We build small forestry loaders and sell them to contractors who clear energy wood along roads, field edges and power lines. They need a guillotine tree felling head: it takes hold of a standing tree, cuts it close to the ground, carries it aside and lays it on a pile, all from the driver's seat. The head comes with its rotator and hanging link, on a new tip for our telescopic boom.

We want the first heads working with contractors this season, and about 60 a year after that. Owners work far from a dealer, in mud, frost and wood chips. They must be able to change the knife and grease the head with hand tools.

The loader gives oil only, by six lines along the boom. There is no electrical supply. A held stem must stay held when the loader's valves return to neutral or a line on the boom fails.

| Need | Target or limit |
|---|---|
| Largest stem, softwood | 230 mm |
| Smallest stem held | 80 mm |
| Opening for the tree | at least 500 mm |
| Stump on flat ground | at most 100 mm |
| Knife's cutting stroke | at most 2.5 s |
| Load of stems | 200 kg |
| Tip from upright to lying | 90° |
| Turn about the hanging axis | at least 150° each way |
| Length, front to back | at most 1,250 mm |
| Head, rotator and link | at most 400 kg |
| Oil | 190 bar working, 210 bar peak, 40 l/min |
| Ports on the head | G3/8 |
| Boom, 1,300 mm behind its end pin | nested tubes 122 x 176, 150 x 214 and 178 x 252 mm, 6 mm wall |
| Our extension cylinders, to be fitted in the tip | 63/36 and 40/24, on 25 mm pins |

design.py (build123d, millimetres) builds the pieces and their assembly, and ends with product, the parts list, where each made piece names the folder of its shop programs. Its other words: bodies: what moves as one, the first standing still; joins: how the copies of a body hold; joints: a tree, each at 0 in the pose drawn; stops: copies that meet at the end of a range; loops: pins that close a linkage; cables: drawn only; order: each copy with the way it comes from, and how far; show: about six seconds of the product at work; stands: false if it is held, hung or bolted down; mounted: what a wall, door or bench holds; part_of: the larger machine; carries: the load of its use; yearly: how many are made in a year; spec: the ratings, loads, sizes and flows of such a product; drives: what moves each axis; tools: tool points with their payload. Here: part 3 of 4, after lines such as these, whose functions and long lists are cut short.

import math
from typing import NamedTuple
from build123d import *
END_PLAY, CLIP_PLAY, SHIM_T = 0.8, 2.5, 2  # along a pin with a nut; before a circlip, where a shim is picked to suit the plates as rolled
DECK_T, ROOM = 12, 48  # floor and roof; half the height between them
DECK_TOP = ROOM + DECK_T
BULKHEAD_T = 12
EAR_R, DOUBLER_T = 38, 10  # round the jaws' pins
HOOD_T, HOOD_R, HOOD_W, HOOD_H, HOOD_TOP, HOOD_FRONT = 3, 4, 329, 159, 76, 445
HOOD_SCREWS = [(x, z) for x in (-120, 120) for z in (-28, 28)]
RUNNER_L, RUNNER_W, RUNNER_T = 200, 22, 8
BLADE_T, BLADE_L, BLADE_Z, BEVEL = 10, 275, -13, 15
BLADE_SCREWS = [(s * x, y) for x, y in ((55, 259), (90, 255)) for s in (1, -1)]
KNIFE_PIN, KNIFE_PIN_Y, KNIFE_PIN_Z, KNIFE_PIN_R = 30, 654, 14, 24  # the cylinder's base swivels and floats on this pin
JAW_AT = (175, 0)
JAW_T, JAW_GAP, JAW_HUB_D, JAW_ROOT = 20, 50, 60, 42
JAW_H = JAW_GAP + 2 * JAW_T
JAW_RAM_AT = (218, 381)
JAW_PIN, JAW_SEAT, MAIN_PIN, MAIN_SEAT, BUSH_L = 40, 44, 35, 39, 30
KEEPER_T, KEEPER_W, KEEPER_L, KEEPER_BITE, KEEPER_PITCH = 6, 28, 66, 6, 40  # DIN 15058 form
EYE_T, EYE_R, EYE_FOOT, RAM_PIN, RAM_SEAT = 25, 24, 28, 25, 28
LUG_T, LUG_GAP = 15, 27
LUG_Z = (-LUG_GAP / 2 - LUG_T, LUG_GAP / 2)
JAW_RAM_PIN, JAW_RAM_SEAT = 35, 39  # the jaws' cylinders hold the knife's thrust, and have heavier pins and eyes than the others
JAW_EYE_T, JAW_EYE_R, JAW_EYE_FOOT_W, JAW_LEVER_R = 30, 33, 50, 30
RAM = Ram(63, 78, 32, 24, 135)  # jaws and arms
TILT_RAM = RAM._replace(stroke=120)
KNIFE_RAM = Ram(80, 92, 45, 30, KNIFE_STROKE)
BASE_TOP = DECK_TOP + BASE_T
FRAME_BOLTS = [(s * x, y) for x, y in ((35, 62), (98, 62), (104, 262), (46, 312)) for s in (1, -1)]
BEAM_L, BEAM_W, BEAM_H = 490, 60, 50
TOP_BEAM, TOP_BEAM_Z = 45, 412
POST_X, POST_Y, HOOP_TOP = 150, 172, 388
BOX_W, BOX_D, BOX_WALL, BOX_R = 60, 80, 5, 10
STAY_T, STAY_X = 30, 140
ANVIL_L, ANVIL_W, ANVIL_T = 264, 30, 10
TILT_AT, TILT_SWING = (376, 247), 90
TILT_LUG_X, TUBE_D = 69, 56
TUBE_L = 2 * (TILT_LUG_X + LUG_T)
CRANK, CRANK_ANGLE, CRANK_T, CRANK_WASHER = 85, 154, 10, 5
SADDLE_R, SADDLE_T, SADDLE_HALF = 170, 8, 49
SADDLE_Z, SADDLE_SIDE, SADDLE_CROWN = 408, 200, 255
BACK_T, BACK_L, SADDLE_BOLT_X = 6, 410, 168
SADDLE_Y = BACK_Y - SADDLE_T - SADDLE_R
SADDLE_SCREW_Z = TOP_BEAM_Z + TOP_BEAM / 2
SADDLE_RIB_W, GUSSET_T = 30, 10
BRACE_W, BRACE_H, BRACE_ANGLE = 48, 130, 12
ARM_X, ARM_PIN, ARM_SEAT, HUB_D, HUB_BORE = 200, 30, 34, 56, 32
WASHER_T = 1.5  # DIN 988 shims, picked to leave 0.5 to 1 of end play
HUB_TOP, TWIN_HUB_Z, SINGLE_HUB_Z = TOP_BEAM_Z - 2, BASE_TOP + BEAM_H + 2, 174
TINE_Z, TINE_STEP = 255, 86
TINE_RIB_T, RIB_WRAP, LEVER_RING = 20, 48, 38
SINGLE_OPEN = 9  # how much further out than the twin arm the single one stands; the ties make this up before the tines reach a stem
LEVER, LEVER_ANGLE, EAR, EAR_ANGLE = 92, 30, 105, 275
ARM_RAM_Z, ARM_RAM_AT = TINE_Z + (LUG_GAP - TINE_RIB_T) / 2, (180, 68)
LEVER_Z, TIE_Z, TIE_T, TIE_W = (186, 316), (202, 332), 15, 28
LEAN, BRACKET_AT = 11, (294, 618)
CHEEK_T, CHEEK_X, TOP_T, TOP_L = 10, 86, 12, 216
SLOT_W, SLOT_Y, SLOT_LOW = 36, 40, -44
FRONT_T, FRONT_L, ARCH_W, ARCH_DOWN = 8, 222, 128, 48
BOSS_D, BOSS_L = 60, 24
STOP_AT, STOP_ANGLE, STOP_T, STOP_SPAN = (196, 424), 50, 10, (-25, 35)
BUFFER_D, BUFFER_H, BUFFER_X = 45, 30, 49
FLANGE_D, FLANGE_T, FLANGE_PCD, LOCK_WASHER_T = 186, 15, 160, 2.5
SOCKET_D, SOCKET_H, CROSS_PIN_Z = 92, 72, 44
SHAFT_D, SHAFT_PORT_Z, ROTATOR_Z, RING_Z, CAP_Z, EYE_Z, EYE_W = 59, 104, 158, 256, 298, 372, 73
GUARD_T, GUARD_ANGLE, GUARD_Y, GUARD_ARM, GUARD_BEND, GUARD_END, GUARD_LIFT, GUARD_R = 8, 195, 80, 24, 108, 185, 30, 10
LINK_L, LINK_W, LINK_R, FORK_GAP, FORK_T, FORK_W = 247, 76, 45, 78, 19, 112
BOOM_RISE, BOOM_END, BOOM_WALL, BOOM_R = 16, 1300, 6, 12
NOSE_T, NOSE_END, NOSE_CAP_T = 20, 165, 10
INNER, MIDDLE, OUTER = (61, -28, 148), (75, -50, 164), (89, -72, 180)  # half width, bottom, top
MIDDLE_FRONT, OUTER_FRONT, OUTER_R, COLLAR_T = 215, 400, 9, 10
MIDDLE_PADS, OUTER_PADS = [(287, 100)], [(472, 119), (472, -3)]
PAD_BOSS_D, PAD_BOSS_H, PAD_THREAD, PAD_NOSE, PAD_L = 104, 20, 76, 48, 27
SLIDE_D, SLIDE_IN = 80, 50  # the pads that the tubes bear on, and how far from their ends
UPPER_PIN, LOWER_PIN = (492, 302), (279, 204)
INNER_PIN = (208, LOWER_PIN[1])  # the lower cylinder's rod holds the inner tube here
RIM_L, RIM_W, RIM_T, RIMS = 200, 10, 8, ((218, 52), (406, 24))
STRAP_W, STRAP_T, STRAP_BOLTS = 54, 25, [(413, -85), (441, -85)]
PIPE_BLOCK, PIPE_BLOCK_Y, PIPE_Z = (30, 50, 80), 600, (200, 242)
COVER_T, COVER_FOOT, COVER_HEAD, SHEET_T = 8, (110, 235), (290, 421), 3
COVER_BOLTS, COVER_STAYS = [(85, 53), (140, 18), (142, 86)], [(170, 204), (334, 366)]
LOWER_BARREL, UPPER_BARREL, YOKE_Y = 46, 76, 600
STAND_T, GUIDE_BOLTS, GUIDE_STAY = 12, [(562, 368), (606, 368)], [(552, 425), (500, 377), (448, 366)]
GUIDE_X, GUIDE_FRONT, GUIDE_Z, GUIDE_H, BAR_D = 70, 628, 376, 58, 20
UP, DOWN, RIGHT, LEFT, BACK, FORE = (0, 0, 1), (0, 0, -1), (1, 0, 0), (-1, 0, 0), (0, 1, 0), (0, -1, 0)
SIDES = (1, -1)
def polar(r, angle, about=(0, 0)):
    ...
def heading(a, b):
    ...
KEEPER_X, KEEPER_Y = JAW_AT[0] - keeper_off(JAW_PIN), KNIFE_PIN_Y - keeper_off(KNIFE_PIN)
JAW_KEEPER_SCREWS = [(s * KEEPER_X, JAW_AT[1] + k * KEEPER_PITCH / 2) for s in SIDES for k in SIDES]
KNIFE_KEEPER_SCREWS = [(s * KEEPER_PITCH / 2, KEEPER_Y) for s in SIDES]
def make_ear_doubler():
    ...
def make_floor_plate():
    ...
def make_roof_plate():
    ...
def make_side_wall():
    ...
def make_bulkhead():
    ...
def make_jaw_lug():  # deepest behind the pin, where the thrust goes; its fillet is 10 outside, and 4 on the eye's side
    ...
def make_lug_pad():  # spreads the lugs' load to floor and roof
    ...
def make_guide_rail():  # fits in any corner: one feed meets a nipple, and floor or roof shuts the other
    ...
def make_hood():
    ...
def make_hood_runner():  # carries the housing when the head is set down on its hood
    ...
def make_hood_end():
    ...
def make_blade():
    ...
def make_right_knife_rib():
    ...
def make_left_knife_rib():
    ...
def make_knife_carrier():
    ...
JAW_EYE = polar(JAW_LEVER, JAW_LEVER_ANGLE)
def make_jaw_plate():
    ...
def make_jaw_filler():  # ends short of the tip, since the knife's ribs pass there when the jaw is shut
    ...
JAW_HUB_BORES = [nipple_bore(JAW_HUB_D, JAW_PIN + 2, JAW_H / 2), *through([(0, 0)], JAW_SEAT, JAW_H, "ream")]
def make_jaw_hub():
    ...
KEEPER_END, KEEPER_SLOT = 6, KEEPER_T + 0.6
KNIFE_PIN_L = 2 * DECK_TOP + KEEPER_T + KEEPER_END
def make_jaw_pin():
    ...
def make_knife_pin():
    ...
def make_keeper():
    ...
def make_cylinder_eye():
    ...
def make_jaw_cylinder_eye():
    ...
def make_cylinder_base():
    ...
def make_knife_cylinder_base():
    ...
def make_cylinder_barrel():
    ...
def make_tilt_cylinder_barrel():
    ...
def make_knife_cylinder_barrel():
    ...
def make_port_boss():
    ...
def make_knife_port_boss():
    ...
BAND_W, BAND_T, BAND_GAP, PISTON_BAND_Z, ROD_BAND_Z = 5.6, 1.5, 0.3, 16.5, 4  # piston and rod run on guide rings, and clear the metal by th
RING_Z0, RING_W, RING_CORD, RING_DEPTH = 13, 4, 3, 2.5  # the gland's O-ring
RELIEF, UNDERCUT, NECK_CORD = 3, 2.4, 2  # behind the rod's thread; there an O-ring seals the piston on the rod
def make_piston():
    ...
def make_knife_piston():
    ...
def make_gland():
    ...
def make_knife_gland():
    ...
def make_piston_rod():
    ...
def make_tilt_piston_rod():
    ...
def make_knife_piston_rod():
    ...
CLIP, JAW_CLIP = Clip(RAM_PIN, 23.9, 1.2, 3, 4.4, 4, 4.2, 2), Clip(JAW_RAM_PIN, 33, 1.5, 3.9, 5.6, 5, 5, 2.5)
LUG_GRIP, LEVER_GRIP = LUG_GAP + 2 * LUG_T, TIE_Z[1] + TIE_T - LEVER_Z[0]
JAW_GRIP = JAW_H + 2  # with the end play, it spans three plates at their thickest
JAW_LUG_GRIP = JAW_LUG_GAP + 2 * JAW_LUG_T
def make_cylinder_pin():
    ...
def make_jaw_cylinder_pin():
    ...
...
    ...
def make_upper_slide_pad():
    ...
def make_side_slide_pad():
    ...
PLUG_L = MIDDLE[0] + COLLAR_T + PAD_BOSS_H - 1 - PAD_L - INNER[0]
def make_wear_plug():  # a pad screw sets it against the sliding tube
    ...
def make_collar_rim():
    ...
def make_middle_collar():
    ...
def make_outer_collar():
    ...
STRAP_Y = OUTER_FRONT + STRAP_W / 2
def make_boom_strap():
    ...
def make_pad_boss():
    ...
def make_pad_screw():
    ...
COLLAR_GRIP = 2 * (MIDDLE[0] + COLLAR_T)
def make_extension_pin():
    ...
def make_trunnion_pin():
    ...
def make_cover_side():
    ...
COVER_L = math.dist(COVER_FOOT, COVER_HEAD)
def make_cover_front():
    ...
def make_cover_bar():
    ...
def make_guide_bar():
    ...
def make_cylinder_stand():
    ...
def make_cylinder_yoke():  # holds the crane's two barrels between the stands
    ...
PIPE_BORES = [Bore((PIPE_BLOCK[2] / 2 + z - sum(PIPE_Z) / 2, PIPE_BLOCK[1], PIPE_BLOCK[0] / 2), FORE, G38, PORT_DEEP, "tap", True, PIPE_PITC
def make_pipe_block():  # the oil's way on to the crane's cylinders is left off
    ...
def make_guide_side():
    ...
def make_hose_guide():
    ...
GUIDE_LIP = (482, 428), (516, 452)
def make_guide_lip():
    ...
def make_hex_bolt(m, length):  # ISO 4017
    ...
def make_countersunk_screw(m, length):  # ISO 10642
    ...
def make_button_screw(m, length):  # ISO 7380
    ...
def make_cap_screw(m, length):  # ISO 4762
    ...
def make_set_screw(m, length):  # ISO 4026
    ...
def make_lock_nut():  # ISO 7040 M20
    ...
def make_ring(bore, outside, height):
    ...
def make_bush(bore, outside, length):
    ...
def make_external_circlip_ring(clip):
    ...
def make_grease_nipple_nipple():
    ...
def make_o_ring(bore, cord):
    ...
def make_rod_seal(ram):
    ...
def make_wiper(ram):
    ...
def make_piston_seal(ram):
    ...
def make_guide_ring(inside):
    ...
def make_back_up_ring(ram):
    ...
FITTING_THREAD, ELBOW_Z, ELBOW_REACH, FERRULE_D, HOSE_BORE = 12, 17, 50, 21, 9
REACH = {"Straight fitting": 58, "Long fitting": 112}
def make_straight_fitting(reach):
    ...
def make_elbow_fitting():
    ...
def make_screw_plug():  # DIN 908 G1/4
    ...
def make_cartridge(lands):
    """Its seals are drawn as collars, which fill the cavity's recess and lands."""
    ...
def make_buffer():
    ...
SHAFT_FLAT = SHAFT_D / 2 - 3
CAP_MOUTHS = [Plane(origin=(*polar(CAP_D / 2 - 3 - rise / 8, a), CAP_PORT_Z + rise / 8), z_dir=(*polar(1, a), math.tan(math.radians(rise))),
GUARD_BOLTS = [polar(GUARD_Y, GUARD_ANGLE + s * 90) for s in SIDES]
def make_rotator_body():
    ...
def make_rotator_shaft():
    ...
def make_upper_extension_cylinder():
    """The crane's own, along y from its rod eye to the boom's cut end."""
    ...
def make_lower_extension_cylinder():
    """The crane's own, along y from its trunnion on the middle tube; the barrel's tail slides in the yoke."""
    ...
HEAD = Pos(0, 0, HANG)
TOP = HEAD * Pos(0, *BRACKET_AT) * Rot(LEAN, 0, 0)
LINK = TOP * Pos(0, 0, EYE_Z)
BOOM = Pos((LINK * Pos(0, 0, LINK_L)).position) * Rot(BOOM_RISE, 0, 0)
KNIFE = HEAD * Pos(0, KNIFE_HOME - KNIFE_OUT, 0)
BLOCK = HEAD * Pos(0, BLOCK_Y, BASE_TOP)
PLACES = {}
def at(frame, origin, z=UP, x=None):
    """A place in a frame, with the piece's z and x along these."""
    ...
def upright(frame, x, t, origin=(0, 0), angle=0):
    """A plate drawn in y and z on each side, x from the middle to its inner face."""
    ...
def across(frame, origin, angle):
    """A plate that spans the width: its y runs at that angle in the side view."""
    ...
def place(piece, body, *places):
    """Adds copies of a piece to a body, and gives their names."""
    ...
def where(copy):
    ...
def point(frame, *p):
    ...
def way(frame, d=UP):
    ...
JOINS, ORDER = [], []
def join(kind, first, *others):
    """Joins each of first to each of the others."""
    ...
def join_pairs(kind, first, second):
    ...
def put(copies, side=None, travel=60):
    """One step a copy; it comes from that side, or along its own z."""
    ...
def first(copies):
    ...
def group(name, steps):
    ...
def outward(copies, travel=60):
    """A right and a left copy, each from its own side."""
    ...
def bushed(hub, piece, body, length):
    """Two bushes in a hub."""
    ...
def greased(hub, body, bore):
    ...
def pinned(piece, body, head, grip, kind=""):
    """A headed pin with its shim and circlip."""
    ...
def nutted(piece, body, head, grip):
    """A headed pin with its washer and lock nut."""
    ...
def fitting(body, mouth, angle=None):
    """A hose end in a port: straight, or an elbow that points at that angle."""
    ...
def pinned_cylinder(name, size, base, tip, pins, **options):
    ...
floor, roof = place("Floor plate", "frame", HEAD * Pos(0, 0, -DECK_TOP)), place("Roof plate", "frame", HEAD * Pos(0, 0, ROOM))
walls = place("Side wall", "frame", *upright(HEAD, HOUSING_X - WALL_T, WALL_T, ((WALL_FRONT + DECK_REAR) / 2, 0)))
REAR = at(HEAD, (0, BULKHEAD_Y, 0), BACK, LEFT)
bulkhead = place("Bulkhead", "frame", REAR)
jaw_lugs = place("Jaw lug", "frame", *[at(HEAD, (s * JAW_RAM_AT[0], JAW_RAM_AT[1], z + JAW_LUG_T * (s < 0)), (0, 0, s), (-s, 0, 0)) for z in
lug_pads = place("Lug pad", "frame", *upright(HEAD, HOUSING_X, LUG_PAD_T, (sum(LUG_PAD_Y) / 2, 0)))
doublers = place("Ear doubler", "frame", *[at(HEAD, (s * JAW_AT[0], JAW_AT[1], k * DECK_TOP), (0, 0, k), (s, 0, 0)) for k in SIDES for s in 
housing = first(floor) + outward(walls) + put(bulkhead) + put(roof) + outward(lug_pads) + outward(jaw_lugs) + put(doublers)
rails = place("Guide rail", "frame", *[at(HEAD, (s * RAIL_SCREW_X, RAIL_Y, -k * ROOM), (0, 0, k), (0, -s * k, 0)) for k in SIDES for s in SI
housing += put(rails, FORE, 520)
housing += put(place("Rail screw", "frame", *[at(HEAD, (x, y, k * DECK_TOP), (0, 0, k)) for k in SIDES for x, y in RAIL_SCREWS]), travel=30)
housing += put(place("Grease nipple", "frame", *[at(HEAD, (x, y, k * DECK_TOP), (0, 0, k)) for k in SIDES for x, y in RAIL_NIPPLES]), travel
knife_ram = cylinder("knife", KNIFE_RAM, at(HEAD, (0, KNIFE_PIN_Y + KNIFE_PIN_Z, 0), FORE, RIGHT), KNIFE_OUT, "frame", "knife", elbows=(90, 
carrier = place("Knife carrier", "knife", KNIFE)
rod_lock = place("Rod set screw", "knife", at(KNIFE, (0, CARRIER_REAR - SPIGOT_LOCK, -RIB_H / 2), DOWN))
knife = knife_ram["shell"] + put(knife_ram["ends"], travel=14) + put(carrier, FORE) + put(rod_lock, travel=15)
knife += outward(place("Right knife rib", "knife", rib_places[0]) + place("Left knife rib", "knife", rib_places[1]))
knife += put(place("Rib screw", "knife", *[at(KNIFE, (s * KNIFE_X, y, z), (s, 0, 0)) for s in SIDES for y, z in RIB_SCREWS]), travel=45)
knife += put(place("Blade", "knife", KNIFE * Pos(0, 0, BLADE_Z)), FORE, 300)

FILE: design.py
knife += put(place("Blade screw", "knife", *[at(KNIFE, (x, y, BLADE_Z), DOWN) for x, y in BLADE_SCREWS]), travel=45)
housing += put(group("knife", knife), FORE, 740)
housing += put(place("Knife pin", "frame", at(HEAD, (0, KNIFE_PIN_Y, DECK_TOP - KNIFE_PIN_L), UP, FORE)), DOWN, 145)
housing += put(place("Keeper", "frame", HEAD * Pos(0, KEEPER_Y, -DECK_TOP - KEEPER_T) * Rot(0, 0, 90)), (0, -1, -0.02), 20)
housing += put(place("Keeper screw", "frame", *[at(HEAD, (x, y, -DECK_TOP - KEEPER_T), DOWN) for x, y in KNIFE_KEEPER_SCREWS]), travel=25)
hood, hood_end = place("Hood", "frame", at(HEAD, (0, HOOD_FRONT, HOOD_TOP), DOWN, LEFT)), place("Hood end", "frame", REAR * Pos(0, 0, BULKHEAD_T))
runners = place("Hood runner", "frame", *[HEAD * Pos(s * (HOOD_W / 2 - HOOD_T - RUNNER_W / 2), HOOD_FRONT + 10 + RUNNER_L / 2, z) for z in (DECK_TOP + 1, -DECK_TOP - RUNNER_T) for s in SIDES])
join("weld", hood, hood_end, runners)
housing += put(group("hood", first(hood) + put(hood_end) + put(runners, FORE, 220)), BACK, 240)
housing += put(place("Hood screw", "frame", *[REAR * Pos(x, z, BULKHEAD_T + HOOD_T) for x, z in HOOD_SCREWS]), travel=25)

# Jaws; the left one is the right one turned over
JAW_RAMS, JAW_KEEPER_Z = {}, -DECK_TOP - DOUBLER_T - KEEPER_T
for side, s in (("right", 1), ("left", -1)):
    body, jaw = side + " jaw", at(HEAD, (s * JAW_AT[0], JAW_AT[1], 0), (0, 0, s), (s, 0, 0))
    plates, filler = place("Jaw plate", body, jaw * Pos(0, 0, -JAW_H / 2), jaw * Pos(0, 0, JAW_GAP / 2)), place("Jaw filler", body, jaw * Pos(0, 0, -JAW_GAP / 2))
    hub = place("Jaw hub", body, jaw * Pos(0, 0, -JAW_H / 2) * Rot(0, 0, -30))
    jaw_bosses = place("Jaw boss", body, *[jaw * Pos(*JAW_EYE, z) for z in (-JAW_GAP / 2, JAW_GAP / 2 - JAW_BOSS_T)])
    join("weld", plates, filler, hub)
    join_pairs("weld", plates, jaw_bosses)
    steps = first(plates) + put(filler) + put(hub) + put(plates[1:]) + put(jaw_bosses, BACK) + bushed(hub, "Jaw bush", body, JAW_H) + greased(hub, body, JAW_HUB_BORES[0])
    housing += put(group(body, steps), (s, -0.5, 0), 150)
    washers = place("Jaw washer", "frame", *[HEAD * Pos(s * JAW_AT[0], JAW_AT[1], z) for z in (-ROOM, JAW_H / 2 + 0.2)])
    pin = place("Jaw pin", "frame", at(HEAD, (s * JAW_AT[0], JAW_AT[1], JAW_KEEPER_Z - KEEPER_END), UP, (-s, 0, 0)))
    housing += put(washers, FORE, 90) + put(pin, DOWN, 165) + put(place("Keeper", "frame", HEAD * Pos(s * KEEPER_X, JAW_AT[1], JAW_KEEPER_Z)), (-s, 0, -0.02), 20)
    eye = (s * (JAW_AT[0] + JAW_EYE[0]), JAW_AT[1] + JAW_EYE[1])
    ram = JAW_RAMS[side] = pinned_cylinder(body, RAM, (s * JAW_RAM_AT[0], JAW_RAM_AT[1], 0), (*eye, 0), UP, elbows=(270 + 90 * s, 270), eyes=("jaw cylinder eye", "Jaw eye bush", JAW_EYE_T))
    housing += put(ram["unit"], (s, 0, 0), 250)
    housing += pinned("Jaw rod pin", body, HEAD * Pos(*eye, JAW_H / 2), JAW_GRIP, "jaw ")
    housing += pinned("Jaw cylinder pin", "frame", HEAD * Pos(s * JAW_RAM_AT[0], JAW_RAM_AT[1], JAW_LUG_GRIP / 2), JAW_LUG_GRIP, "jaw ")
    housing += put(ram["ends"], travel=14)
housing += put(place("Keeper screw", "frame", *[at(HEAD, (x, y, JAW_KEEPER_Z), DOWN) for x, y in JAW_KEEPER_SCREWS]), travel=25)

# Frame
base, beam, top_beam = place("Base plate", "frame", HEAD * Pos(0, 0, DECK_TOP)), place("Front beam", "frame", HEAD * Pos(0, 0, BASE_TOP)), place("Top beam", "frame", HEAD * Pos(0, 0, TOP_BEAM_Z))
posts = [place(piece, "frame", at(HEAD, (s * POST_X, POST_Y, BASE_TOP), UP, (s, 0, 0)))[0] for piece, s in zip(("Anchor post", "Post"), SIDES)]
cross = place("Cross beam", "frame", at(HEAD, (-POST_X, POST_Y, HOOP_TOP - BOX_W / 2), RIGHT, UP))
stays, tilt_lugs = place("Stay", "frame", *upright(HEAD, STAY_X, STAY_T)), place("Tilt lug", "frame", *upright(HEAD, TILT_LUG_X, LUG_T))
STOP = across(HEAD, STOP_AT, -STOP_ANGLE)
ANVIL_FACE = polar(-BUFFER_H - ANVIL_T, 90 - STOP_ANGLE, STOP_AT)
ANVIL_FOOT = (ANVIL_FACE[1] - HOOP_TOP) / math.sin(math.radians(STOP_ANGLE))
anvil = place("Anvil", "frame", STOP * Pos(0, ANVIL_FOOT - ANVIL_W / 2, -BUFFER_H - ANVIL_T))
tube = place("Tilt tube", "frame", at(HEAD, (-TUBE_L / 2, *TILT_AT), RIGHT, BACK))
cranks = place("Tilt crank", "frame", *upright(HEAD, LUG_GRIP / 2 - CRANK_T, CRANK_T, TILT_AT, CRANK_ANGLE))
anchors = place("Anchor lug", "frame", *[at(HEAD, (*ARM_RAM_AT, ARM_RAM_Z + z), UP, BACK) for z in LUG_Z])
arm_spacer = place("Arm spacer", "frame", HEAD * Pos(-ARM_X, 0, BASE_TOP + BEAM_H))
join("weld", base, beam, posts, tilt_lugs)
join("weld", beam, arm_spacer)
join("weld", cross, posts, stays, tilt_lugs, anvil)
join("weld", top_beam, stays)
join("weld", tube, tilt_lugs, cranks)
join("weld", anchors, posts[:1])
pivot = group("tilt pivot", first(tube) + outward(cranks, 130) + outward(tilt_lugs))
frame = first(base) + put(beam) + put(arm_spacer) + put(posts) + put(cross, UP) + put(anchors, (0.3, -1, 0)) + put(pivot, BACK, 180) + put(anvil, UP) + put(stays, (0, -1, 1)) + put(top_beam, FORE)
frame += bushed(tube, "Main bush", "frame", TUBE_L) + greased(tube, "frame", TUBE_BORES[0])

# Valve block
valves = first(place("Valve block", "frame", BLOCK)) + put(place("Screw plug", "frame", *[at(BLOCK, b.at, tuple(-v for v in b.along)) for b in PLUGS]), travel=20)
for (x, z), piece in zip(VALVES.values(), ("Holding valve", "Holding valve", "Arm holding valve", "Counterbalance valve")):
    valves += put(place(piece, "frame", at(BLOCK, (x, 0, z), FORE)), travel=70)
valves += put(place("Sequence valve", "frame", BLOCK * Pos(*SEQUENCE_AT, BLOCK_H)))
OUTLETS = {"arms close": 15, "arms open": 80, "tip feed": 90, "close feed": 0, "knife back": 0, "knife out": 0, "open feed": 180, "raise feed": 180}
OUTLETS |= dict.fromkeys(("right close", "left close", "right open", "left open", "raise", "tip"))
MOUTHS = {name: BLOCK * Pos(x, y, BLOCK_H) for name, (x, y, _) in TOP_PORTS.items()} | {name: at(BLOCK, (x, BLOCK_D, z), BACK) for name, (x, _, z) in REAR_PORTS.items()}
FITTINGS = {name: fitting("frame", MOUTHS[name], angle)[0] for name, angle in OUTLETS.items()}
LAST_FITTINGS = {FITTINGS[name]: x for name, (x, _, _) in REAR_PORTS.items() if OUTLETS[name] is not None}  # these go in between post and tilt lug
valves += put([end for end in FITTINGS.values() if end not in LAST_FITTINGS], travel=14)
frame += [{"put": group("valve block", valves), "path": [[0, 0, 60], [0, -300, 0]]}]
frame += put(place("Block screw", "frame", *[at(HEAD, b.at[:2] + (DECK_TOP,), DOWN) for b in BASE_BORES]), travel=30)
frame += [{"put": [end], "path": [[0, 13, 0], [math.copysign(104, x) - x, 0, 0], [0, 30, 0], [math.copysign(150, x), 0, 0]]} for end, x in LAST_FITTINGS.items()]
head = housing + put(group("frame", frame), UP, 100) + put(place("Frame bolt", "frame", *[HEAD * Pos(x, y, BASE_TOP) for x, y in FRAME_BOLTS]), travel=30)

# Holding arms
TWIN, SINGLE = HEAD * Pos(ARM_X, 0, 0), HEAD * Pos(-ARM_X, 0, 0) * Rot(0, 0, -SINGLE_OPEN)
twin_hub, single_hub = place("Twin arm hub", "twin arm", TWIN * Pos(0, 0, TWIN_HUB_Z) * Rot(0, 0, 50)), place("Single arm hub", "single arm", SINGLE * Pos(0, 0, SINGLE_HUB_Z) * Rot(0, 0, 110))
faces = place("Right tine face", "twin arm", *[TWIN * Pos(0, 0, TINE_Z + k * TINE_STEP) for k in (-1, 1)]) + place("Left tine face", "single arm", SINGLE * Pos(0, 0, TINE_Z))
ribs = place("Tine rib", "twin arm", *[TWIN * Pos(0, 0, TINE_Z + k * TINE_STEP - TINE_RIB_T / 2) for k in (-1, 1)]) + place("Tine rib", "single arm", at(SINGLE, (0, 0, TINE_Z + TINE_RIB_T / 2), DOWN, LEFT))
ears = place("Tie ear", "twin arm", *[TWIN * Pos(0, 0, z) for z in LEVER_Z])
levers = place("Arm lever", "single arm", *[HEAD * Pos(-ARM_X, 0, z) * Rot(0, 0, LEVER_ANGLE) for z in LEVER_Z])
lever_boss = place("Lever boss", "single arm", HEAD * Pos(*LEVER_PIN, LEVER_Z[1] - LEVER_BOSS_L))
join("weld", twin_hub, ears, faces[:2], ribs[:2])
ram_ears = place("Cylinder ear", "single arm", *[HEAD * Pos(-ARM_X, 0, ARM_RAM_Z + z) * Rot(0, 0, LEVER_ANGLE) for z in LUG_Z])
join("weld", single_hub, levers, ram_ears, faces[2:], ribs[2:])
join("weld", lever_boss, levers[1:], ram_ears[1:])
join("weld", faces[2:], ram_ears)
join("weld", ribs[2:], ram_ears[:1])
join_pairs("weld", faces + faces[:2], ribs + ears)
twin = first(twin_hub) + put(faces[:2], (1, -0.9, 0)) + put(ears[:1] + ribs[:1], DOWN, 100) + put(ears[1:] + ribs[1:2], UP, 110)
twin += bushed(twin_hub, "Arm bush", "twin arm", HUB_TOP - TWIN_HUB_Z) + greased(twin_hub, "twin arm", hub_bores(TWIN_HUB_Z)[0])
single = first(single_hub) + put(faces[2:], (-1, -0.6, 0)) + put(ribs[2:], DOWN, 110) + put(ram_ears[:1], DOWN, 110) + put(ram_ears[1:], UP, 150) + put(levers[:1], DOWN) + put(levers[1:], UP, 110) + put(lever_boss, BACK)
single += bushed(single_hub, "Arm bush", "single arm", HUB_TOP - SINGLE_HUB_Z) + greased(single_hub, "single arm", hub_bores(SINGLE_HUB_Z)[0])
arm_ram = pinned_cylinder("arm", RAM, (*LEVER_PIN, ARM_RAM_Z), (*ARM_RAM_AT, ARM_RAM_Z), UP, clock=-22, elbows=(90, 205))
arms = [{"put": group("single arm", single)}] + put(arm_ram["unit"], RIGHT, 80) + put(arm_ram["ends"], travel=14)
for body, z in zip(("lower tie", "upper tie"), TIE_Z):
    seat = HEAD * Pos(*LEVER_PIN, z) * Rot(0, 0, heading(LEVER_PIN, EAR_PIN))
    tie, bushes = place("Tie link", body, seat), place("Tie bush", body, seat, seat * Pos(TIE_L, 0, 0))
    join("press", tie, bushes)
    arms += put(group(body, first(tie) + put(bushes)), FORE, 150)
arms += put(place("Lever spacer", "single arm", HEAD * Pos(*LEVER_PIN, TIE_Z[0] + TIE_T + 0.5)), BACK, 100)
arms += pinned("Lever pin", "single arm", HEAD * Pos(*LEVER_PIN, TIE_Z[1] + TIE_T), LEVER_GRIP) + put(group("twin arm", twin), RIGHT, 100)
arms += put(place("Tie sleeve", "twin arm", HEAD * Pos(*EAR_PIN, TIE_Z[0] + TIE_T + 0.5)), FORE, 100) + pinned("Lever pin", "twin arm", HEAD * Pos(*EAR_PIN, TIE_Z[1] + TIE_T), LEVER_GRIP)
head += put(group("holding arms", arms), FORE, 200)
head += put(place("Arm washer", "frame", *[HEAD * Pos(s * ARM_X, 0, z) for s, foot in ((1, TWIN_HUB_Z), (-1, SINGLE_HUB_Z)) for z in (foot - WASHER_T - 0.1, HUB_TOP + 0.1)]), BACK, 60)
head += put(place("Arm pin", "frame", *[at(HEAD, (s * ARM_X, 0, BASE_TOP + 2), UP, (s, 0, 0)) for s in SIDES]), travel=400)
head += put(place("Arm set screw", "frame", *[at(HEAD, (s * (ARM_X + ARM_PIN / 2 - POCKET + 30), 0, SADDLE_SCREW_Z), (s, 0, 0)) for s in SIDES]), travel=45)
head += pinned("Cylinder pin", "frame", HEAD * Pos(*ARM_RAM_AT, ARM_RAM_Z + LUG_GRIP / 2), LUG_GRIP)

# Saddle
SADDLE = HEAD * Pos(0, SADDLE_Y, SADDLE_Z)
BACK_FACE = at(HEAD, (0, -TOP_BEAM / 2, SADDLE_SCREW_Z), FORE)
saddle, saddle_back = place("Saddle", "frame", SADDLE), place("Saddle back", "frame", BACK_FACE)
saddle_ribs = place("Saddle rib", "frame", *[SADDLE * Rot(0, 0, 90 - s * SADDLE_HALF) * Pos(SADDLE_R, SADDLE_T * (s < 0), 0) * Rot(90, 0, 0) for s in SIDES])
gussets = place("Saddle gusset", "frame", *[at(SADDLE, (0, 0, SADDLE_SCREW_Z - SADDLE_Z - s * GUSSET_T / 2), (0, 0, s), (s, 0, 0)) for s in SIDES])
join("weld", saddle + saddle_back, gussets)
braces = place("Saddle brace", "frame", *[SADDLE * Rot(0, 0, 90 - s * BRACE_ANGLE) * Pos(SADDLE_R + SADDLE_T, GUSSET_T / 2, TOP_BEAM_Z + TOP_BEAM - SADDLE_Z) * Rot(90, 0, 0) for s in SIDES])
join("weld", saddle, saddle_ribs, braces)
head += put(group("saddle", first(saddle) + outward(saddle_ribs) + put(gussets, BACK) + put(saddle_back, BACK) + put(braces, BACK)), UP, 100)
head += put(place("Saddle bolt", "frame", *[BACK_FACE * Pos(s * SADDLE_BOLT_X, 0, BACK_T) for s in SIDES]) + place("Saddle screw", "frame", BACK_FACE * Pos(0, 0, BACK_T)), travel=30)

# Tilt cylinder and bracket
tilt_ram = pinned_cylinder("tilt", TILT_RAM, (0, *TILT_EYE), (0, *CRANK_AT), LEFT, clock=90, elbows=(None, None), paint="yellow ")
head += put(tilt_ram["unit"], UP, 200) + put(tilt_ram["ends"], travel=14)
head += [{"put": place("Crank washer", "frame", *upright(HEAD, LUG_GRIP / 2 - CRANK_T - CRANK_WASHER - 0.5, CRANK_WASHER, CRANK_AT)), "path": [[0, 0, -110], [0, 450, 0]]}]
head += pinned("Cylinder pin", "frame", at(HEAD, (LUG_GRIP / 2, *CRANK_AT), RIGHT), LUG_GRIP)
cheeks, top = place("Cheek", "bracket", *upright(HEAD, CHEEK_X, CHEEK_T)), place("Top plate", "bracket", TOP * Pos(0, 0, -TOP_T))
FRONT_DOWN = TOP_T / math.sin(math.radians(LEAN - FRONT_ANGLE)) + FRONT_T / math.tan(math.radians(LEAN - FRONT_ANGLE))
front = place("Front plate", "bracket", across(HEAD, on_front(FRONT_DOWN), FRONT_ANGLE))
horns, stop = place("Horn", "bracket", *upright(HEAD, CHEEK_X - CHEEK_T, CHEEK_T)), place("Stop plate", "bracket", STOP)
eye_lugs = place("Tilt eye lug", "bracket", *upright(TOP, LUG_GAP / 2, LUG_T, (-SLOT_Y, SLOT_LOW), 90))
BOSSES = [at(HEAD, (s * (CHEEK_X + CHEEK_T), *TILT_AT), (s, 0, 0), UP) for s in SIDES]
bosses = place("Tilt boss", "bracket", *BOSSES)
join("weld", top, eye_lugs, cheeks, front)
join("weld", front, cheeks, horns)
join("weld", stop, horns)
join_pairs("weld", cheeks, bosses)
bracket = first(top) + put(eye_lugs, DOWN) + put(front, DOWN) + outward(cheeks) + outward(bosses) + put(stop, FORE) + outward(horns)
bracket += put(place("Buffer", "bracket", *[at(STOP, (s * BUFFER_X, 0, 0), DOWN) for s in SIDES]), travel=20)
head += put(group("bracket", bracket), UP, 450)
head += put(place("Tilt washer", "bracket", *upright(HEAD, TUBE_L / 2 + 0.1, WASHER_T, TILT_AT)), BACK, 80)
head += put(place("Tilt pin", "bracket", at(HEAD, (-TILT_PIN_L / 2, *TILT_AT), RIGHT, UP)), travel=260)
head += put(place("Tilt set screw", "bracket", *[at(b, (MAIN_PIN / 2 - POCKET + 20, 0, BOSS_L / 2), RIGHT) for b in BOSSES]), travel=25)
head += pinned("Cylinder pin", "bracket", at(HEAD, (LUG_GRIP / 2, *TILT_EYE), RIGHT), LUG_GRIP)
flange, socket = place("Flange", "bracket", TOP), place("Shaft socket", "bracket", TOP)
join("weld", flange, socket)
head += put(group("flange", first(socket) + put(flange, way(TOP, DOWN))), way(TOP))
head += put(place("Lock washer", "bracket", *[TOP * Pos(x, y, FLANGE_T) for x, y in FLANGE_BOLTS]), travel=10)
head += put(place("Flange bolt", "bracket", *[TOP * Pos(x, y, FLANGE_T + LOCK_WASHER_T) for x, y in FLANGE_BOLTS]), travel=35)

# Rotator and link
rotator_pair = place("Rotator body", "rotator", TOP) + place("Rotator shaft", "bracket", TOP)
rotator = [{"put": rotator_pair}] + put(place("Hose guard", "rotator", TOP * Pos(0, 0, RING_Z) * Rot(0, 0, GUARD_ANGLE)), travel=200)
rotator_bushes = place("Link bush", "rotator", *[at(LINK, (0, s * (EYE_W / 2 - BUSH_L - 0.5), 0), (0, s, 0)) for s in SIDES])
join("press", rotator_pair[:1], rotator_bushes)
rotator += put(rotator_bushes) + put(place("Guard bolt", "rotator", *[TOP * Pos(x, y, RING_Z + GUARD_T) for x, y in GUARD_BOLTS]), travel=25)
cap_ends = place("Straight fitting", "rotator", *[TOP * mouth.location for mouth in CAP_MOUTHS])
shaft_ends = place("Long fitting", "bracket", at(TOP, (SHAFT_FLAT, 0, SHAFT_PORT_Z), RIGHT)) + place("Elbow fitting", "bracket", at(TOP, (-SHAFT_FLAT, 0, SHAFT_PORT_Z), LEFT, (0, *polar(1, -20))))
rotator += [{"put": [end], "path": [way(where(end), (0, 0, 16)), way(TOP, (0, 0, 120))]} for end in cap_ends] + put(shaft_ends, travel=14)
head += put(group("rotator", rotator), way(TOP), 80)
head += nutted("Cross pin", "bracket", at(TOP, (SOCKET_D / 2, 0, CROSS_PIN_Z), RIGHT), SOCKET_D)
link = place("Hanging link", "link", LINK)
link_bushes = place("Arm bush", "link", *[at(LINK, (s * (LINK_W / 2 - BUSH_L - 0.5), 0, LINK_L), (s, 0, 0)) for s in SIDES])
join("press", link, link_bushes)
head += put(group("link", first(link) + put(link_bushes) + greased(link, "link", LINK_BORES[2])), way(TOP), 90)
head += put(place("Fork washer", "link", *[at(LINK, (0, s * (EYE_W / 2 + 0.1), 0), (0, s, 0)) for s in SIDES]), RIGHT, 90)
LINK_HEAD = at(LINK, (0, -FORK_GRIP / 2, 0), FORE)
head += nutted("Link pin", "link", LINK_HEAD, FORK_GRIP) + put(place("Grease nipple", "link", LINK_HEAD * Pos(0, 0, NUT_PIN_HEAD)), travel=20)
head += put(place("Pin stop screw", "link", LINK_HEAD * Pos(0, stop_screw_off(RAM_PIN), 0)), travel=20)

# Boom tip
ALONG, ABOVE, BELOW, AHEAD = way(BOOM, BACK), way(BOOM), way(BOOM, DOWN), way(BOOM, FORE)
inner = place("Inner boom", "boom", at(BOOM, (0, INNER_FRONT, (INNER[1] + INNER[2]) / 2), BACK))
cap, noses = place("Nose cap", "boom", at(BOOM, (0, INNER_FRONT, 0), FORE)), place("Nose lug", "boom", *upright(BOOM, INNER[0] - NOSE_T, NOSE_T))
bridge = place("Nose bridge", "boom", at(BOOM, (0, BRIDGE_AT[0] + NOSE_CAP_T, (BRIDGE_AT[1] + BRIDGE_AT[2]) / 2), FORE))
join("weld", cap, inner, noses)
join("weld", bridge, noses)
inner_lugs = place("Inner lug", "boom", *upright(BOOM, LUG_GAP / 2, LUG_T, INNER_PIN, -90))
join("weld", inner_lugs, inner, cap)
lower_pads = place("Lower slide pad", "boom", *[BOOM * Pos(0, y + SLIDE_IN, size[1] + BOOM_WALL) for size, y in ((MIDDLE, MIDDLE_FRONT), (OUTER, OUTER_FRONT))])
upper_pads = place("Upper slide pad", "boom", *[BOOM * Pos(0, BOOM_END - SLIDE_IN, size[2]) for size in (INNER, MIDDLE)])
side_pads = place("Side slide pad", "boom", *[at(BOOM, (s * x, BOOM_END - SLIDE_IN, (low + high) / 2), (s, 0, 0)) for x, low, high in (INNER, MIDDLE) for s in SIDES])
inner_steps = first(inner) + put(cap) + outward(noses) + put(bridge + inner_lugs, ABOVE) + put(upper_pads[:1] + side_pads[:2], travel=20)
middle, middle_collars = place("Middle boom", "boom", at(BOOM, (0, MIDDLE_FRONT, (MIDDLE[1] + MIDDLE[2]) / 2), BACK)), place("Middle collar", "boom", *upright(BOOM, MIDDLE[0], COLLAR_T))
halves = place("Outer boom bottom", "boom", BOOM * Pos(0, OUTER_FRONT, OUTER[1])) + place("Outer boom top", "boom", at(BOOM, (0, OUTER_FRONT, OUTER[2]), DOWN, LEFT))
outer_collars, stands = place("Outer collar", "boom", *upright(BOOM, OUTER[0], COLLAR_T)), place("Cylinder stand", "boom", *upright(BOOM, GUIDE_X - STAND_T, STAND_T))
strap = place("Boom strap", "boom", BOOM * Pos(0, STRAP_Y, OUTER[1] - STRAP_T))
PADS = [at(BOOM, (s * (tube_size[0] + COLLAR_T), y, z), (s, 0, 0)) for tube_size, pads in ((MIDDLE, MIDDLE_PADS), (OUTER, OUTER_PADS)) for y, z in pads for s in SIDES]
pad_bosses = place("Pad boss", "boom", *PADS)
join("weld", middle, middle_collars)
join("weld", halves[:1], halves[1:])
join("weld", halves, outer_collars)
yoke = place("Cylinder yoke", "boom", at(BOOM, (0, YOKE_Y + COLLAR_T, 0), FORE))
join("weld", halves[1:] + yoke, stands)
join_pairs("weld", pad_bosses, middle_collars + outer_collars * 2)
rims = place("Collar rim", "boom", *[p for size, origin in zip((MIDDLE, OUTER), RIMS) for p in upright(BOOM, size[0] + COLLAR_T, RIM_T, origin)])
pipe_block = place("Pipe block", "boom", at(BOOM, (GUIDE_X + PIPE_BLOCK[0], PIPE_BLOCK_Y, OUTER[2]), LEFT, UP))
join_pairs("weld", rims + pipe_block, middle_collars + outer_collars + stands[:1])


def side_bolts(x, points, piece="Boom bolt"):
    return put(place(piece, "boom", *[at(BOOM, (s * x, y, z), (s, 0, 0)) for y, z in points for s in SIDES]), travel=30)


boom = first(halves) + put(halves[1:], ABOVE) + outward(outer_collars) + outward(rims[2:]) + put(pad_bosses[2:]) + put(stands, ABOVE) + put(yoke, ABOVE, 220) + put(pipe_block, RIGHT)
boom += put(strap, BELOW) + side_bolts(OUTER[0] + COLLAR_T, STRAP_BOLTS, "Strap bolt")
pipe_ends = place("Straight fitting", "boom", *[at(where(pipe_block[0]), b.at, BACK) for b in PIPE_BORES])
middle_pad, outer_pad = ([{"put": [pad], "path": [way(BOOM, (0, 0, 10)), way(BOOM, (0, -150, 0))]}] for pad in lower_pads)
middle_steps = first(middle) + outward(middle_collars) + outward(rims[:2]) + put(pad_bosses[:2]) + middle_pad + put(upper_pads[1:] + side_pads[2:], travel=20)
boom += put(pipe_ends, travel=14) + outer_pad + put(group("middle boom", middle_steps), AHEAD, 950)
boom += put(place("Upper extension cylinder", "boom", BOOM * Pos(0, *UPPER_PIN)), AHEAD, 1300)
boom += nutted("Extension pin", "boom", at(BOOM, (COLLAR_GRIP / 2, *UPPER_PIN), RIGHT), COLLAR_GRIP)
inner_steps += put(place("Lower extension cylinder", "boom", BOOM * Pos(0, *LOWER_PIN)), ABOVE) + pinned("Cylinder pin", "boom", at(BOOM, (LUG_GRIP / 2, *INNER_PIN), RIGHT), LUG_GRIP)
boom += put(group("inner boom", inner_steps), AHEAD, 1300) + put(place("Trunnion pin", "boom", *[at(BOOM, (s * COLLAR_GRIP / 2, *LOWER_PIN), (s, 0, 0)) for s in SIDES]))
boom += put(place("Wear plug", "boom", *[p * Pos(0, 0, PAD_BOSS_H - 1 - PAD_L - PLUG_L) for p in PADS]))
boom += put(place("Pad screw", "boom", *[p * Pos(0, 0, PAD_BOSS_H - 1) * Rot(0, 0, angle) for p, angle in zip(PADS, (40, 40, -30, -30, -60, -60))]))
cover_sides = place("Cover side", "boom", *upright(BOOM, INNER[0], COVER_T))
cover_front = place("Cover front", "boom", across(BOOM, COVER_FOOT, heading(COVER_FOOT, COVER_HEAD)) * Pos(0, COVER_L / 2, 0))
guide, guide_sides = place("Hose guide", "boom", at(BOOM, (0, GUIDE_FRONT, GUIDE_Z + GUIDE_H), DOWN, LEFT)), place("Guide side", "boom", *upright(BOOM, GUIDE_X, COVER_T))
lip = place("Guide lip", "boom", across(BOOM, GUIDE_LIP[0], heading(*GUIDE_LIP)) * Pos(0, math.dist(*GUIDE_LIP) / 2, -SHEET_T))
join("weld", cover_front, cover_sides)
join("weld", guide + lip, guide_sides)
cover = first(cover_front) + outward(cover_sides) + put(place("Cover bar", "boom", *[at(BOOM, (-INNER[0], *p), RIGHT) for p in COVER_STAYS]), ALONG) + side_bolts(INNER[0] + COVER_T, COVER_STAYS)
boom += put(group("cover", cover), way(BOOM, (0, -1, 1)), 250) + side_bolts(INNER[0] + COVER_T, COVER_BOLTS)

duct = first(guide) + outward(guide_sides) + put(lip) + put(place("Guide bar", "boom", *[at(BOOM, (-GUIDE_X, *p), RIGHT) for p in GUIDE_STAY]), BELOW, 100) + side_bolts(GUIDE_X + COVER_T, GUIDE_STAY)
boom += put(group("hose guide", duct), ABOVE, 100) + side_bolts(GUIDE_X + COVER_T, GUIDE_BOLTS)
boom += put(group("head", head), DOWN, 150) + put(place("Link washer", "boom", *upright(BOOM, LINK_W / 2 + 0.2, 2.5)), FORE, 100)
boom += nutted("Boom pin", "boom", at(BOOM, (-INNER[0], 0, 0), LEFT), 2 * INNER[0])
boom += put(place("Pin stop screw", "boom", at(BOOM, (-INNER[0], 0, stop_screw_off(ARM_PIN)), LEFT)), travel=20)
ORDER += boom


def copies(piece, shape):
    return [location * shape for _, location in PLACES[piece]]


if __name__ == "__main__":
    assembly = Compound(children=[
        *copies("Floor plate", make_floor_plate()),  # Floor plate
        *copies("Roof plate", make_roof_plate()),  # Roof plate
        *copies("Side wall", make_side_wall()),  # Side wall
        *copies("Bulkhead", make_bulkhead()),  # Bulkhead
        *copies("Jaw lug", make_jaw_lug()),  # Jaw lug
        *copies("Lug pad", make_lug_pad()),  # Lug pad
        *copies("Ear doubler", make_ear_doubler()),  # Ear doubler
        *copies("Guide rail", make_guide_rail()),  # Guide rail
        *copies("Hood", make_hood()),  # Hood
        *copies("Hood runner", make_hood_runner()),  # Hood runner
        *copies("Hood end", make_hood_end()),  # Hood end
        *copies("Blade", make_blade()),  # Blade
        *copies("Right knife rib", make_right_knife_rib()),  # Right knife rib
        *copies("Left knife rib", make_left_knife_rib()),  # Left knife rib
        *copies("Knife carrier", make_knife_carrier()),  # Knife carrier
        *copies("Jaw plate", make_jaw_plate()),  # Jaw plate
        *copies("Jaw filler", make_jaw_filler()),  # Jaw filler
        *copies("Jaw hub", make_jaw_hub()),  # Jaw hub
        *copies("Jaw pin", make_jaw_pin()),  # Jaw pin
        *copies("Knife pin", make_knife_pin()),  # Knife pin
        *copies("Keeper", make_keeper()),  # Keeper
        *copies("Cylinder eye", make_cylinder_eye()),  # Cylinder eye
        *copies("Jaw cylinder eye", make_jaw_cylinder_eye()),  # Jaw cylinder eye
        *copies("Cylinder base", make_cylinder_base()),  # Cylinder base
        *copies("Knife cylinder base", make_knife_cylinder_base()),  # Knife cylinder base
        *copies("Cylinder barrel", make_cylinder_barrel()),  # Cylinder barrel
        *copies("Knife cylinder barrel", make_knife_cylinder_barrel()),  # Knife cylinder barrel
        *copies("Port boss", make_port_boss()),  # Port boss
        *copies("Knife port boss", make_knife_port_boss()),  # Knife port boss
        *copies("Piston", make_piston()),  # Piston
        *copies("Knife piston", make_knife_piston()),  # Knife piston
        *copies("Gland", make_gland()),  # Gland
        *copies("Knife gland", make_knife_gland()),  # Knife gland
        *copies("Piston rod", make_piston_rod()),  # Piston rod
        *copies("Tilt piston rod", make_tilt_piston_rod()),  # Tilt piston rod
        *copies("Knife piston rod", make_knife_piston_rod()),  # Knife piston rod
        *copies("Yellow cylinder eye", make_cylinder_eye()),  # Yellow cylinder eye
        *copies("Yellow cylinder base", make_cylinder_base()),  # Yellow cylinder base
        *copies("Yellow cylinder barrel", make_tilt_cylinder_barrel()),  # Yellow cylinder barrel
        *copies("Yellow port boss", make_port_boss()),  # Yellow port boss
        *copies("Yellow gland", make_gland()),  # Yellow gland
        *copies("Cylinder pin", make_cylinder_pin()),  # Cylinder pin
        *copies("Jaw cylinder pin", make_jaw_cylinder_pin()),  # Jaw cylinder pin
        *copies("Jaw rod pin", make_jaw_rod_pin()),  # Jaw rod pin
        *copies("Lever pin", make_lever_pin()),  # Lever pin
        *copies("Jaw boss", make_jaw_boss()),  # Jaw boss
        *copies("Lever spacer", make_lever_spacer()),  # Lever spacer
        *copies("Lever boss", make_lever_boss()),  # Lever boss
        *copies("Tie sleeve", make_tie_sleeve()),  # Tie sleeve
        *copies("Valve block", make_valve_block()),  # Valve block
        *copies("Base plate", make_base_plate()),  # Base plate
        *copies("Front beam", make_front_beam()),  # Front beam
        *copies("Top beam", make_top_beam()),  # Top beam
        *copies("Post", make_post()),  # Post
        *copies("Anchor post", make_anchor_post()),  # Anchor post
        *copies("Cross beam", make_cross_beam()),  # Cross beam
        *copies("Stay", make_stay()),  # Stay
        *copies("Anvil", make_anvil()),  # Anvil
        *copies("Tilt lug", make_tilt_lug()),  # Tilt lug
        *copies("Tilt tube", make_tilt_tube()),  # Tilt tube
        *copies("Tilt crank", make_tilt_crank()),  # Tilt crank
        *copies("Anchor lug", make_anchor_lug()),  # Anchor lug
        *copies("Saddle", make_saddle()),  # Saddle
        *copies("Saddle rib", make_saddle_rib()),  # Saddle rib
        *copies("Saddle gusset", make_saddle_gusset()),  # Saddle gusset
        *copies("Saddle brace", make_saddle_brace()),  # Saddle brace
        *copies("Saddle back", make_saddle_back()),  # Saddle back
        *copies("Right tine face", make_right_tine_face()),  # Right tine face
        *copies("Left tine face", make_left_tine_face()),  # Left tine face
        *copies("Tine rib", make_tine_rib()),  # Tine rib
        *copies("Twin arm hub", make_twin_arm_hub()),  # Twin arm hub
        *copies("Single arm hub", make_single_arm_hub()),  # Single arm hub
        *copies("Arm spacer", make_arm_spacer()),  # Arm spacer
        *copies("Arm lever", make_arm_lever()),  # Arm lever
        *copies("Tie ear", make_tie_ear()),  # Tie ear
        *copies("Cylinder ear", make_cylinder_ear()),  # Cylinder ear
        *copies("Tie link", make_tie_link()),  # Tie link
        *copies("Arm pin", make_arm_pin()),  # Arm pin
        *copies("Cheek", make_cheek()),  # Cheek
        *copies("Top plate", make_top_plate()),  # Top plate
        *copies("Front plate", make_front_plate()),  # Front plate
        *copies("Horn", make_horn()),  # Horn
        *copies("Stop plate", make_stop_plate()),  # Stop plate
        *copies("Tilt eye lug", make_tilt_eye_lug()),  # Tilt eye lug
        *copies("Tilt boss", make_tilt_boss()),  # Tilt boss
        *copies("Tilt pin", make_tilt_pin()),  # Tilt pin
        *copies("Flange", make_flange()),  # Flange
        *copies("Shaft socket", make_shaft_socket()),  # Shaft socket
        *copies("Hanging link", make_hanging_link()),  # Hanging link
        *copies("Boom pin", make_boom_pin()),  # Boom pin
        *copies("Link pin", make_link_pin()),  # Link pin
        *copies("Cross pin", make_cross_pin()),  # Cross pin
        *copies("Hose guard", make_hose_guard()),  # Hose guard
        *copies("Nose lug", make_nose_lug()),  # Nose lug
        *copies("Nose bridge", make_nose_bridge()),  # Nose bridge
        *copies("Nose cap", make_nose_cap()),  # Nose cap
        *copies("Inner boom", make_inner_boom()),  # Inner boom
        *copies("Inner lug", make_inner_lug()),  # Inner lug
        *copies("Middle boom", make_middle_boom()),  # Middle boom
        *copies("Outer boom top", make_outer_boom_top()),  # Outer boom top
        *copies("Outer boom bottom", make_outer_boom_bottom()),  # Outer boom bottom
        *copies("Lower slide pad", make_lower_slide_pad()),  # Lower slide pad
        *copies("Upper slide pad", make_upper_slide_pad()),  # Upper slide pad
        *copies("Side slide pad", make_side_slide_pad()),  # Side slide pad
        *copies("Wear plug", make_wear_plug()),  # Wear plug
        *copies("Middle collar", make_middle_collar()),  # Middle collar
        *copies("Outer collar", make_outer_collar()),  # Outer collar
        *copies("Collar rim", make_collar_rim()),  # Collar rim
        *copies("Boom strap", make_boom_strap()),  # Boom strap
        *copies("Pad boss", make_pad_boss()),  # Pad boss
        *copies("Pad screw", make_pad_screw()),  # Pad screw
        *copies("Extension pin", make_extension_pin()),  # Extension pin
        *copies("Trunnion pin", make_trunnion_pin()),  # Trunnion pin
        *copies("Cover side", make_cover_side()),  # Cover side
        *copies("Cover front", make_cover_front()),  # Cover front
        *copies("Cover bar", make_cover_bar()),  # Cover bar
        *copies("Guide bar", make_guide_bar()),  # Guide bar
        *copies("Cylinder stand", make_cylinder_stand()),  # Cylinder stand
        *copies("Cylinder yoke", make_cylinder_yoke()),  # Cylinder yoke
        *copies("Pipe block", make_pipe_block()),  # Pipe block
        *copies("Guide side", make_guide_side()),  # Guide side
        *copies("Hose guide", make_hose_guide()),  # Hose guide
        *copies("Guide lip", make_guide_lip()),  # Guide lip
        *copies("Rotator body", make_rotator_body()),  # Rotator body
        *copies("Rotator shaft", make_rotator_shaft()),  # Rotator shaft
        *copies("Upper extension cylinder", make_upper_extension_cylinder()),  # Upper extension cylinder
        *copies("Lower extension cylinder", make_lower_extension_cylinder()),  # Lower extension cylinder
        *copies("Sequence valve", make_cartridge(LANDS[:1])),  # Sequence valve
        *copies("Holding valve", make_cartridge(LANDS)),  # Holding valve
        *copies("Arm holding valve", make_cartridge(LANDS)),  # Arm holding valve
        *copies("Counterbalance valve", make_cartridge(LANDS)),  # Counterbalance valve
        *copies("Screw plug", make_screw_plug()),  # Screw plug
        *copies("Straight fitting", make_straight_fitting(REACH["Straight fitting"])),  # Straight fitting
        *copies("Long fitting", make_straight_fitting(REACH["Long fitting"])),  # Long fitting
        *copies("Elbow fitting", make_elbow_fitting()),  # Elbow fitting
        *copies("Piston seal", make_piston_seal(RAM)),  # Piston seal
        *copies("Rod seal", make_rod_seal(RAM)),  # Rod seal
        *copies("Wiper", make_wiper(RAM)),  # Wiper
        *copies("Gland ring", make_o_ring(RAM.bore - 2 * RING_DEPTH, RING_CORD)),  # Gland ring
        *copies("Gland back-up ring", make_back_up_ring(RAM)),  # Gland back-up ring
        *copies("Piston ring", make_o_ring(RAM.thread - 3, NECK_CORD)),  # Piston ring
        *copies("Piston guide ring", make_guide_ring(RAM.bore - 2 * BAND_T)),  # Piston guide ring
        *copies("Rod guide ring", make_guide_ring(RAM.rod)),  # Rod guide ring
        *copies("Knife piston seal", make_piston_seal(KNIFE_RAM)),  # Knife piston seal
        *copies("Knife rod seal", make_rod_seal(KNIFE_RAM)),  # Knife rod seal
        *copies("Knife wiper", make_wiper(KNIFE_RAM)),  # Knife wiper
        *copies("Knife gland ring", make_o_ring(KNIFE_RAM.bore - 2 * RING_DEPTH, RING_CORD)),  # Knife gland ring
        *copies("Knife gland back-up ring", make_back_up_ring(KNIFE_RAM)),  # Knife gland back-up ring
        *copies("Knife piston ring", make_o_ring(KNIFE_RAM.thread - 3, NECK_CORD)),  # Knife piston ring
        *copies("Knife piston guide ring", make_guide_ring(KNIFE_RAM.bore - 2 * BAND_T)),  # Knife piston guide ring
        *copies("Knife rod guide ring", make_guide_ring(KNIFE_RAM.rod)),  # Knife rod guide ring
        *copies("Main bush", make_bush(MAIN_PIN, MAIN_SEAT, BUSH_L)),  # Main bush
        *copies("Jaw bush", make_bush(JAW_PIN, JAW_SEAT, BUSH_L)),  # Jaw bush
        *copies("Link bush", make_bush(RAM_PIN, RAM_SEAT, BUSH_L)),  # Link bush
        *copies("Arm bush", make_bush(ARM_PIN, ARM_SEAT, BUSH_L)),  # Arm bush
        *copies("Eye bush", make_bush(RAM_PIN, RAM_SEAT, EYE_T)),  # Eye bush
        *copies("Jaw eye bush", make_bush(JAW_RAM_PIN, JAW_RAM_SEAT, JAW_EYE_T)),  # Jaw eye bush
        *copies("Tie bush", make_bush(RAM_PIN, RAM_SEAT, TIE_T)),  # Tie bush
        *copies("Jaw washer", make_ring(JAW_PIN + 0.1, 50, 2.5)),  # Jaw washer
        *copies("Tilt washer", make_ring(MAIN_PIN + 0.1, 45, WASHER_T)),  # Tilt washer
        *copies("Arm washer", make_ring(ARM_PIN + 0.1, 42, WASHER_T)),  # Arm washer
        *copies("Link washer", make_ring(ARM_PIN + 0.1, 42, 2.5)),  # Link washer
        *copies("Fork washer", make_ring(RAM_PIN + 0.1, 35, 2)),  # Fork washer

        *copies("Clip shim", make_ring(RAM_PIN + 0.1, 35, SHIM_T)),  # Clip shim
        *copies("Jaw clip shim", make_ring(JAW_RAM_PIN + 0.1, 45, SHIM_T)),  # Jaw clip shim
        *copies("Crank washer", make_crank_washer()),  # Crank washer
        *copies("Lock washer", make_ring(13, 19.5, LOCK_WASHER_T)),  # Lock washer
        *copies("Pin washer", make_ring(21, 37, 3)),  # Pin washer
        *copies("Lock nut", make_lock_nut()),  # Lock nut
        *copies("Circlip", make_external_circlip_ring(CLIP)),  # Circlip
        *copies("Jaw circlip", make_external_circlip_ring(JAW_CLIP)),  # Jaw circlip
        *copies("Grease nipple", make_grease_nipple_nipple()),  # Grease nipple
        *copies("Buffer", make_buffer()),  # Buffer
        *copies("Rail screw", make_countersunk_screw(8, 25)),  # Rail screw
        *copies("Block screw", make_countersunk_screw(8, 25)),  # Block screw
        *copies("Rib screw", make_countersunk_screw(10, 30)),  # Rib screw
        *copies("Blade screw", make_countersunk_screw(12, 35)),  # Blade screw
        *copies("Hood screw", make_button_screw(8, 16)),  # Hood screw
        *copies("Keeper screw", make_button_screw(8, 16)),  # Keeper screw
        *copies("Saddle screw", make_button_screw(10, 25)),  # Saddle screw
        *copies("Pin stop screw", make_cap_screw(8, 10)),  # Pin stop screw
        *copies("Rod set screw", make_set_screw(8, 8)),  # Rod set screw
        *copies("Arm set screw", make_set_screw(10, 30)),  # Arm set screw
        *copies("Tilt set screw", make_set_screw(10, 20)),  # Tilt set screw
        *copies("Frame bolt", make_hex_bolt(12, 25)),  # Frame bolt
        *copies("Flange bolt", make_hex_bolt(12, 30)),  # Flange bolt
        *copies("Saddle bolt", make_hex_bolt(10, 25)),  # Saddle bolt
        *copies("Guard bolt", make_hex_bolt(10, 20)),  # Guard bolt
        *copies("Boom bolt", make_hex_bolt(10, 20)),  # Boom bolt
        *copies("Strap bolt", make_hex_bolt(10, 25)),  # Strap bolt
    ])

# ---------------------------------------------------------------- hoses
# Supply: the crane's pump, 190 bar and 40 l/min, by six lines along the boom. There are no electrics; the crane's valves stop the head.
# Two lines turn the rotator, two pass through its shaft to "close feed" and "open feed", and the tilt's own two pass outside it to "tip feed" and "raise feed".
# Close: each jaw and the arms shut through a holding valve of their own; once they grip, 140 bar open the knife's sequence valve.
# Open: the knife goes back at once, the jaws from 70 bar and the arms only from 145, so that a short stroke frees knife and jaws while the arms keep the stem.
# Tip: from 60 bar, less under load, it pilots the counterbalance valve, which lowers the head on the rod side's oil. Raise: through that valve's check.
# Hoses are compact two-wire: DN10 for 330 bar and bends of 65, and to jaws, arms and tilt DN6 for 420 bar and bends of 50.
YELLOW, BLACK, ORANGE, GREY = "#efc400 paint", "#1b1b1d paint", "#ef9d0a paint", "#b3b3b5 paint"
FEED, LOOP, SLIM, BRANCH = (22, "#eab308 plastic"), (20, "#eab308 plastic"), (13, "#eab308 plastic"), (13, "black rubber")  # the spiral wrap of those outside is drawn smooth
DROP, LINE, PIPE = (18, "#242426 plastic"), (17, "#17508f rubber"), (16, "zinc steel")
LINE_PITCH, LINE_Z, JOINT_AT = 20, 402, (230, 305)  # the boom's lines meet their drop hoses under the cover
NOSE_WAY = ((-24, 128, -20), (-10, 128, -20))  # the tilt's two go down between the nose lugs, and are wrapped from there


def outlet(end):
    """Where a hose leaves its fitting: body, point and direction."""
    piece, _, k = end.rpartition("-")
    body, frame = PLACES[piece][int(k) - 1]
    if piece == "Elbow fitting":
        return [body, point(frame, ELBOW_REACH, 0, ELBOW_Z), way(frame, RIGHT)]
    return [body, point(frame, 0, 0, REACH[piece]), way(frame)]


def on(body, *points, frame=HEAD):
    return [[body, point(frame, *p)] for p in points]


def hose(kind, start, stops, end):
    """From one outlet to another, fair through the stops."""
    points = [Vector(stop[1]) for stop in (start, *stops, end)]
    ways = [((b - a) * ((c - b).length / (b - a).length) + (c - b) * ((b - a).length / (c - b).length)).normalized() for a, b, c in zip(points, points[1:], points[2:])]
    return {"d": kind[0], "finish": kind[1], "through": [start, *[[*stop, list(w)] for stop, w in zip(stops, ways)], [*end[:2], [-v for v in end[2]]]]}


def branch(kind, port, stops, end):
    return hose(kind, outlet(FITTINGS[port]), stops, outlet(end))


def boom_line(x):
    """Along the hose guide and down under the cover; gives the line, and the outlet for its drop hose."""
    joint = point(BOOM, x, *JOINT_AT), way(BOOM, (0, *polar(1, heading(COVER_HEAD, COVER_FOOT))))
    stops = on("boom", (x, GUIDE_FRONT, LINE_Z), (x, 490, LINE_Z), (x, 350, LINE_Z - 4), frame=BOOM)
    return hose(LINE, ["boom", point(BOOM, x, BOOM_END, LINE_Z), AHEAD], stops, ["boom", joint[0], [-v for v in joint[1]]]), ["boom", *joint]


def pipe(end):
    """Rigid, from the pipe block to the boom's cut end."""
    body, start, along = outlet(end)
    return hose(PIPE, [body, start, along], [], [body, list(Vector(start) + Vector(along) * (BOOM_END - PIPE_BLOCK_Y - PIPE_BLOCK[1] - REACH["Straight fitting"])), AHEAD])


LINES, DROPS = zip(*[boom_line((k - 2.5) * LINE_PITCH) for k in range(6)])
NOSE = [["boom", point(BOOM, *p)] for p in NOSE_WAY]
CABLES = [
    *LINES,
    *map(pipe, pipe_ends),
    hose(BRANCH, DROPS[0], on("boom", (-43, 265, 1468), (-31, 269, 1361)), [*NOSE[0], ABOVE]),
    hose(BRANCH, DROPS[1], on("boom", (-25, 265, 1468), (-15, 269, 1361)), [*NOSE[1], ABOVE]),
    hose(DROP, DROPS[2], on("boom", (-30, 231, 1483), (-80, 187, 1412), (-184, 199, 1333)) + on("link", (-401, 233, 1262), (-417, 24, 1238)) + on("rotator", (-234, 66, 1162), (-223, 167, 1073)), outlet(cap_ends[3])),
    hose(DROP, DROPS[3], on("boom", (-11, 236, 1479), (-66, 183, 1398), (-176, 218, 1321)) + on("link", (-402, 235, 1243), (-419, 85, 1219)) + on("rotator", (-279, 55, 1184), (-202, 158, 1112)), outlet(cap_ends[2])),
    hose(DROP, DROPS[4], on("boom", (10, 236, 1481), (-43, 165, 1405), (-111, 97, 1353)) + on("link", (-226, -22, 1318), (-316, -134, 1193)) + on("rotator", (-277, -87, 1065), (-209, 5, 1007)), outlet(cap_ends[1])),
    hose(DROP, DROPS[5], on("boom", (28, 234, 1476), (-25, 163, 1395), (-96, 91, 1341)) + on("link", (-212, -29, 1306), (-296, -132, 1188)) + on("rotator", (-254, -82, 1069), (-174, 17, 1025)), outlet(cap_ends[0])),
    hose(SLIM, [*NOSE[0], BELOW], on("boom", (-62, 356, 1150)) + on("link", (-214, 312, 976)) + on("rotator", (-278, 239, 801), (-304, 259, 636)) + on("bracket", (-259, 408, 475)) + on("frame", (-305, 427, 335), (-322, 350, 215), (-235, 249, 157)), outlet(FITTINGS["raise feed"])),
    hose(SLIM, [*NOSE[1], BELOW], on("boom", (-49, 354, 1144)) + on("link", (-203, 304, 973)) + on("rotator", (-264, 234, 806), (-290, 256, 634)) + on("bracket", (-246, 408, 466)) + on("frame", (-289, 428, 338), (-303, 344, 215), (-119, 276, 186)), outlet(FITTINGS["tip feed"])),
    hose(FEED, outlet(shaft_ends[0]), on("bracket", (268, 309, 691), (354, 368, 609), (418, 452, 437)) + on("frame", (402, 464, 246), (336, 378, 131), (280, 301, 96), (211, 245, 92)), outlet(FITTINGS["close feed"])),
    hose(FEED, outlet(shaft_ends[1]), on("bracket", (-69, 448, 654), (-130, 515, 538), (-215, 504, 385)) + on("frame", (-299, 394, 227), (-269, 287, 153), (-198, 236, 127)), outlet(FITTINGS["open feed"])),
    branch(LOOP, "knife out", on("frame", (184, 224, 159), (260, 240, 173), (316, 368, 169), (257, 419, 137), (109, 434, 70), (76, 527, 3)), knife_ram["ends"][0]),
    branch(LOOP, "knife back", on("frame", (224, 230, 124), (272, 259, 125), (282, 360, 124), (223, 403, 126), (146, 409, 116)), knife_ram["ends"][1]),
    branch(SLIM, "arms close", on("frame", (40, 217, 200), (95, 209, 240)) + on("arm barrel", (110, 154, 282), (73, 97, 301)), arm_ram["ends"][0]),
    branch(SLIM, "arms open", on("frame", (47, 266, 190), (44, 299, 215), (39, 281, 306), (36, 250, 322)), arm_ram["ends"][1]),
    branch(BRANCH, "raise", on("frame", (-19, 327, 151), (-15, 404, 163)) + on("bracket", (-6, 484, 232), (0, 474, 356)), tilt_ram["ends"][1]),
    branch(BRANCH, "tip", on("frame", (16, 330, 152), (24, 420, 175)) + on("bracket", (26, 493, 272), (17, 500, 423), (4, 450, 512)), tilt_ram["ends"][0]),
]
for side, s in (("right", 1), ("left", -1)):
    CABLES.append(branch(BRANCH, side + " close", on("frame", (s * 28, 296, 98), (s * 47, 314, 103), (s * 78, 323, 105), (s * 105, 323, 98), (s * 137, 321, 81)), JAW_RAMS[side]["ends"][0]))
    CABLES.append(branch(BRANCH, side + " open", on("frame", (s * 63, 315, 122), (s * 91, 331, 120), (s * 167, 326, 102), (s * 219, 261, 75)), JAW_RAMS[side]["ends"][1]))
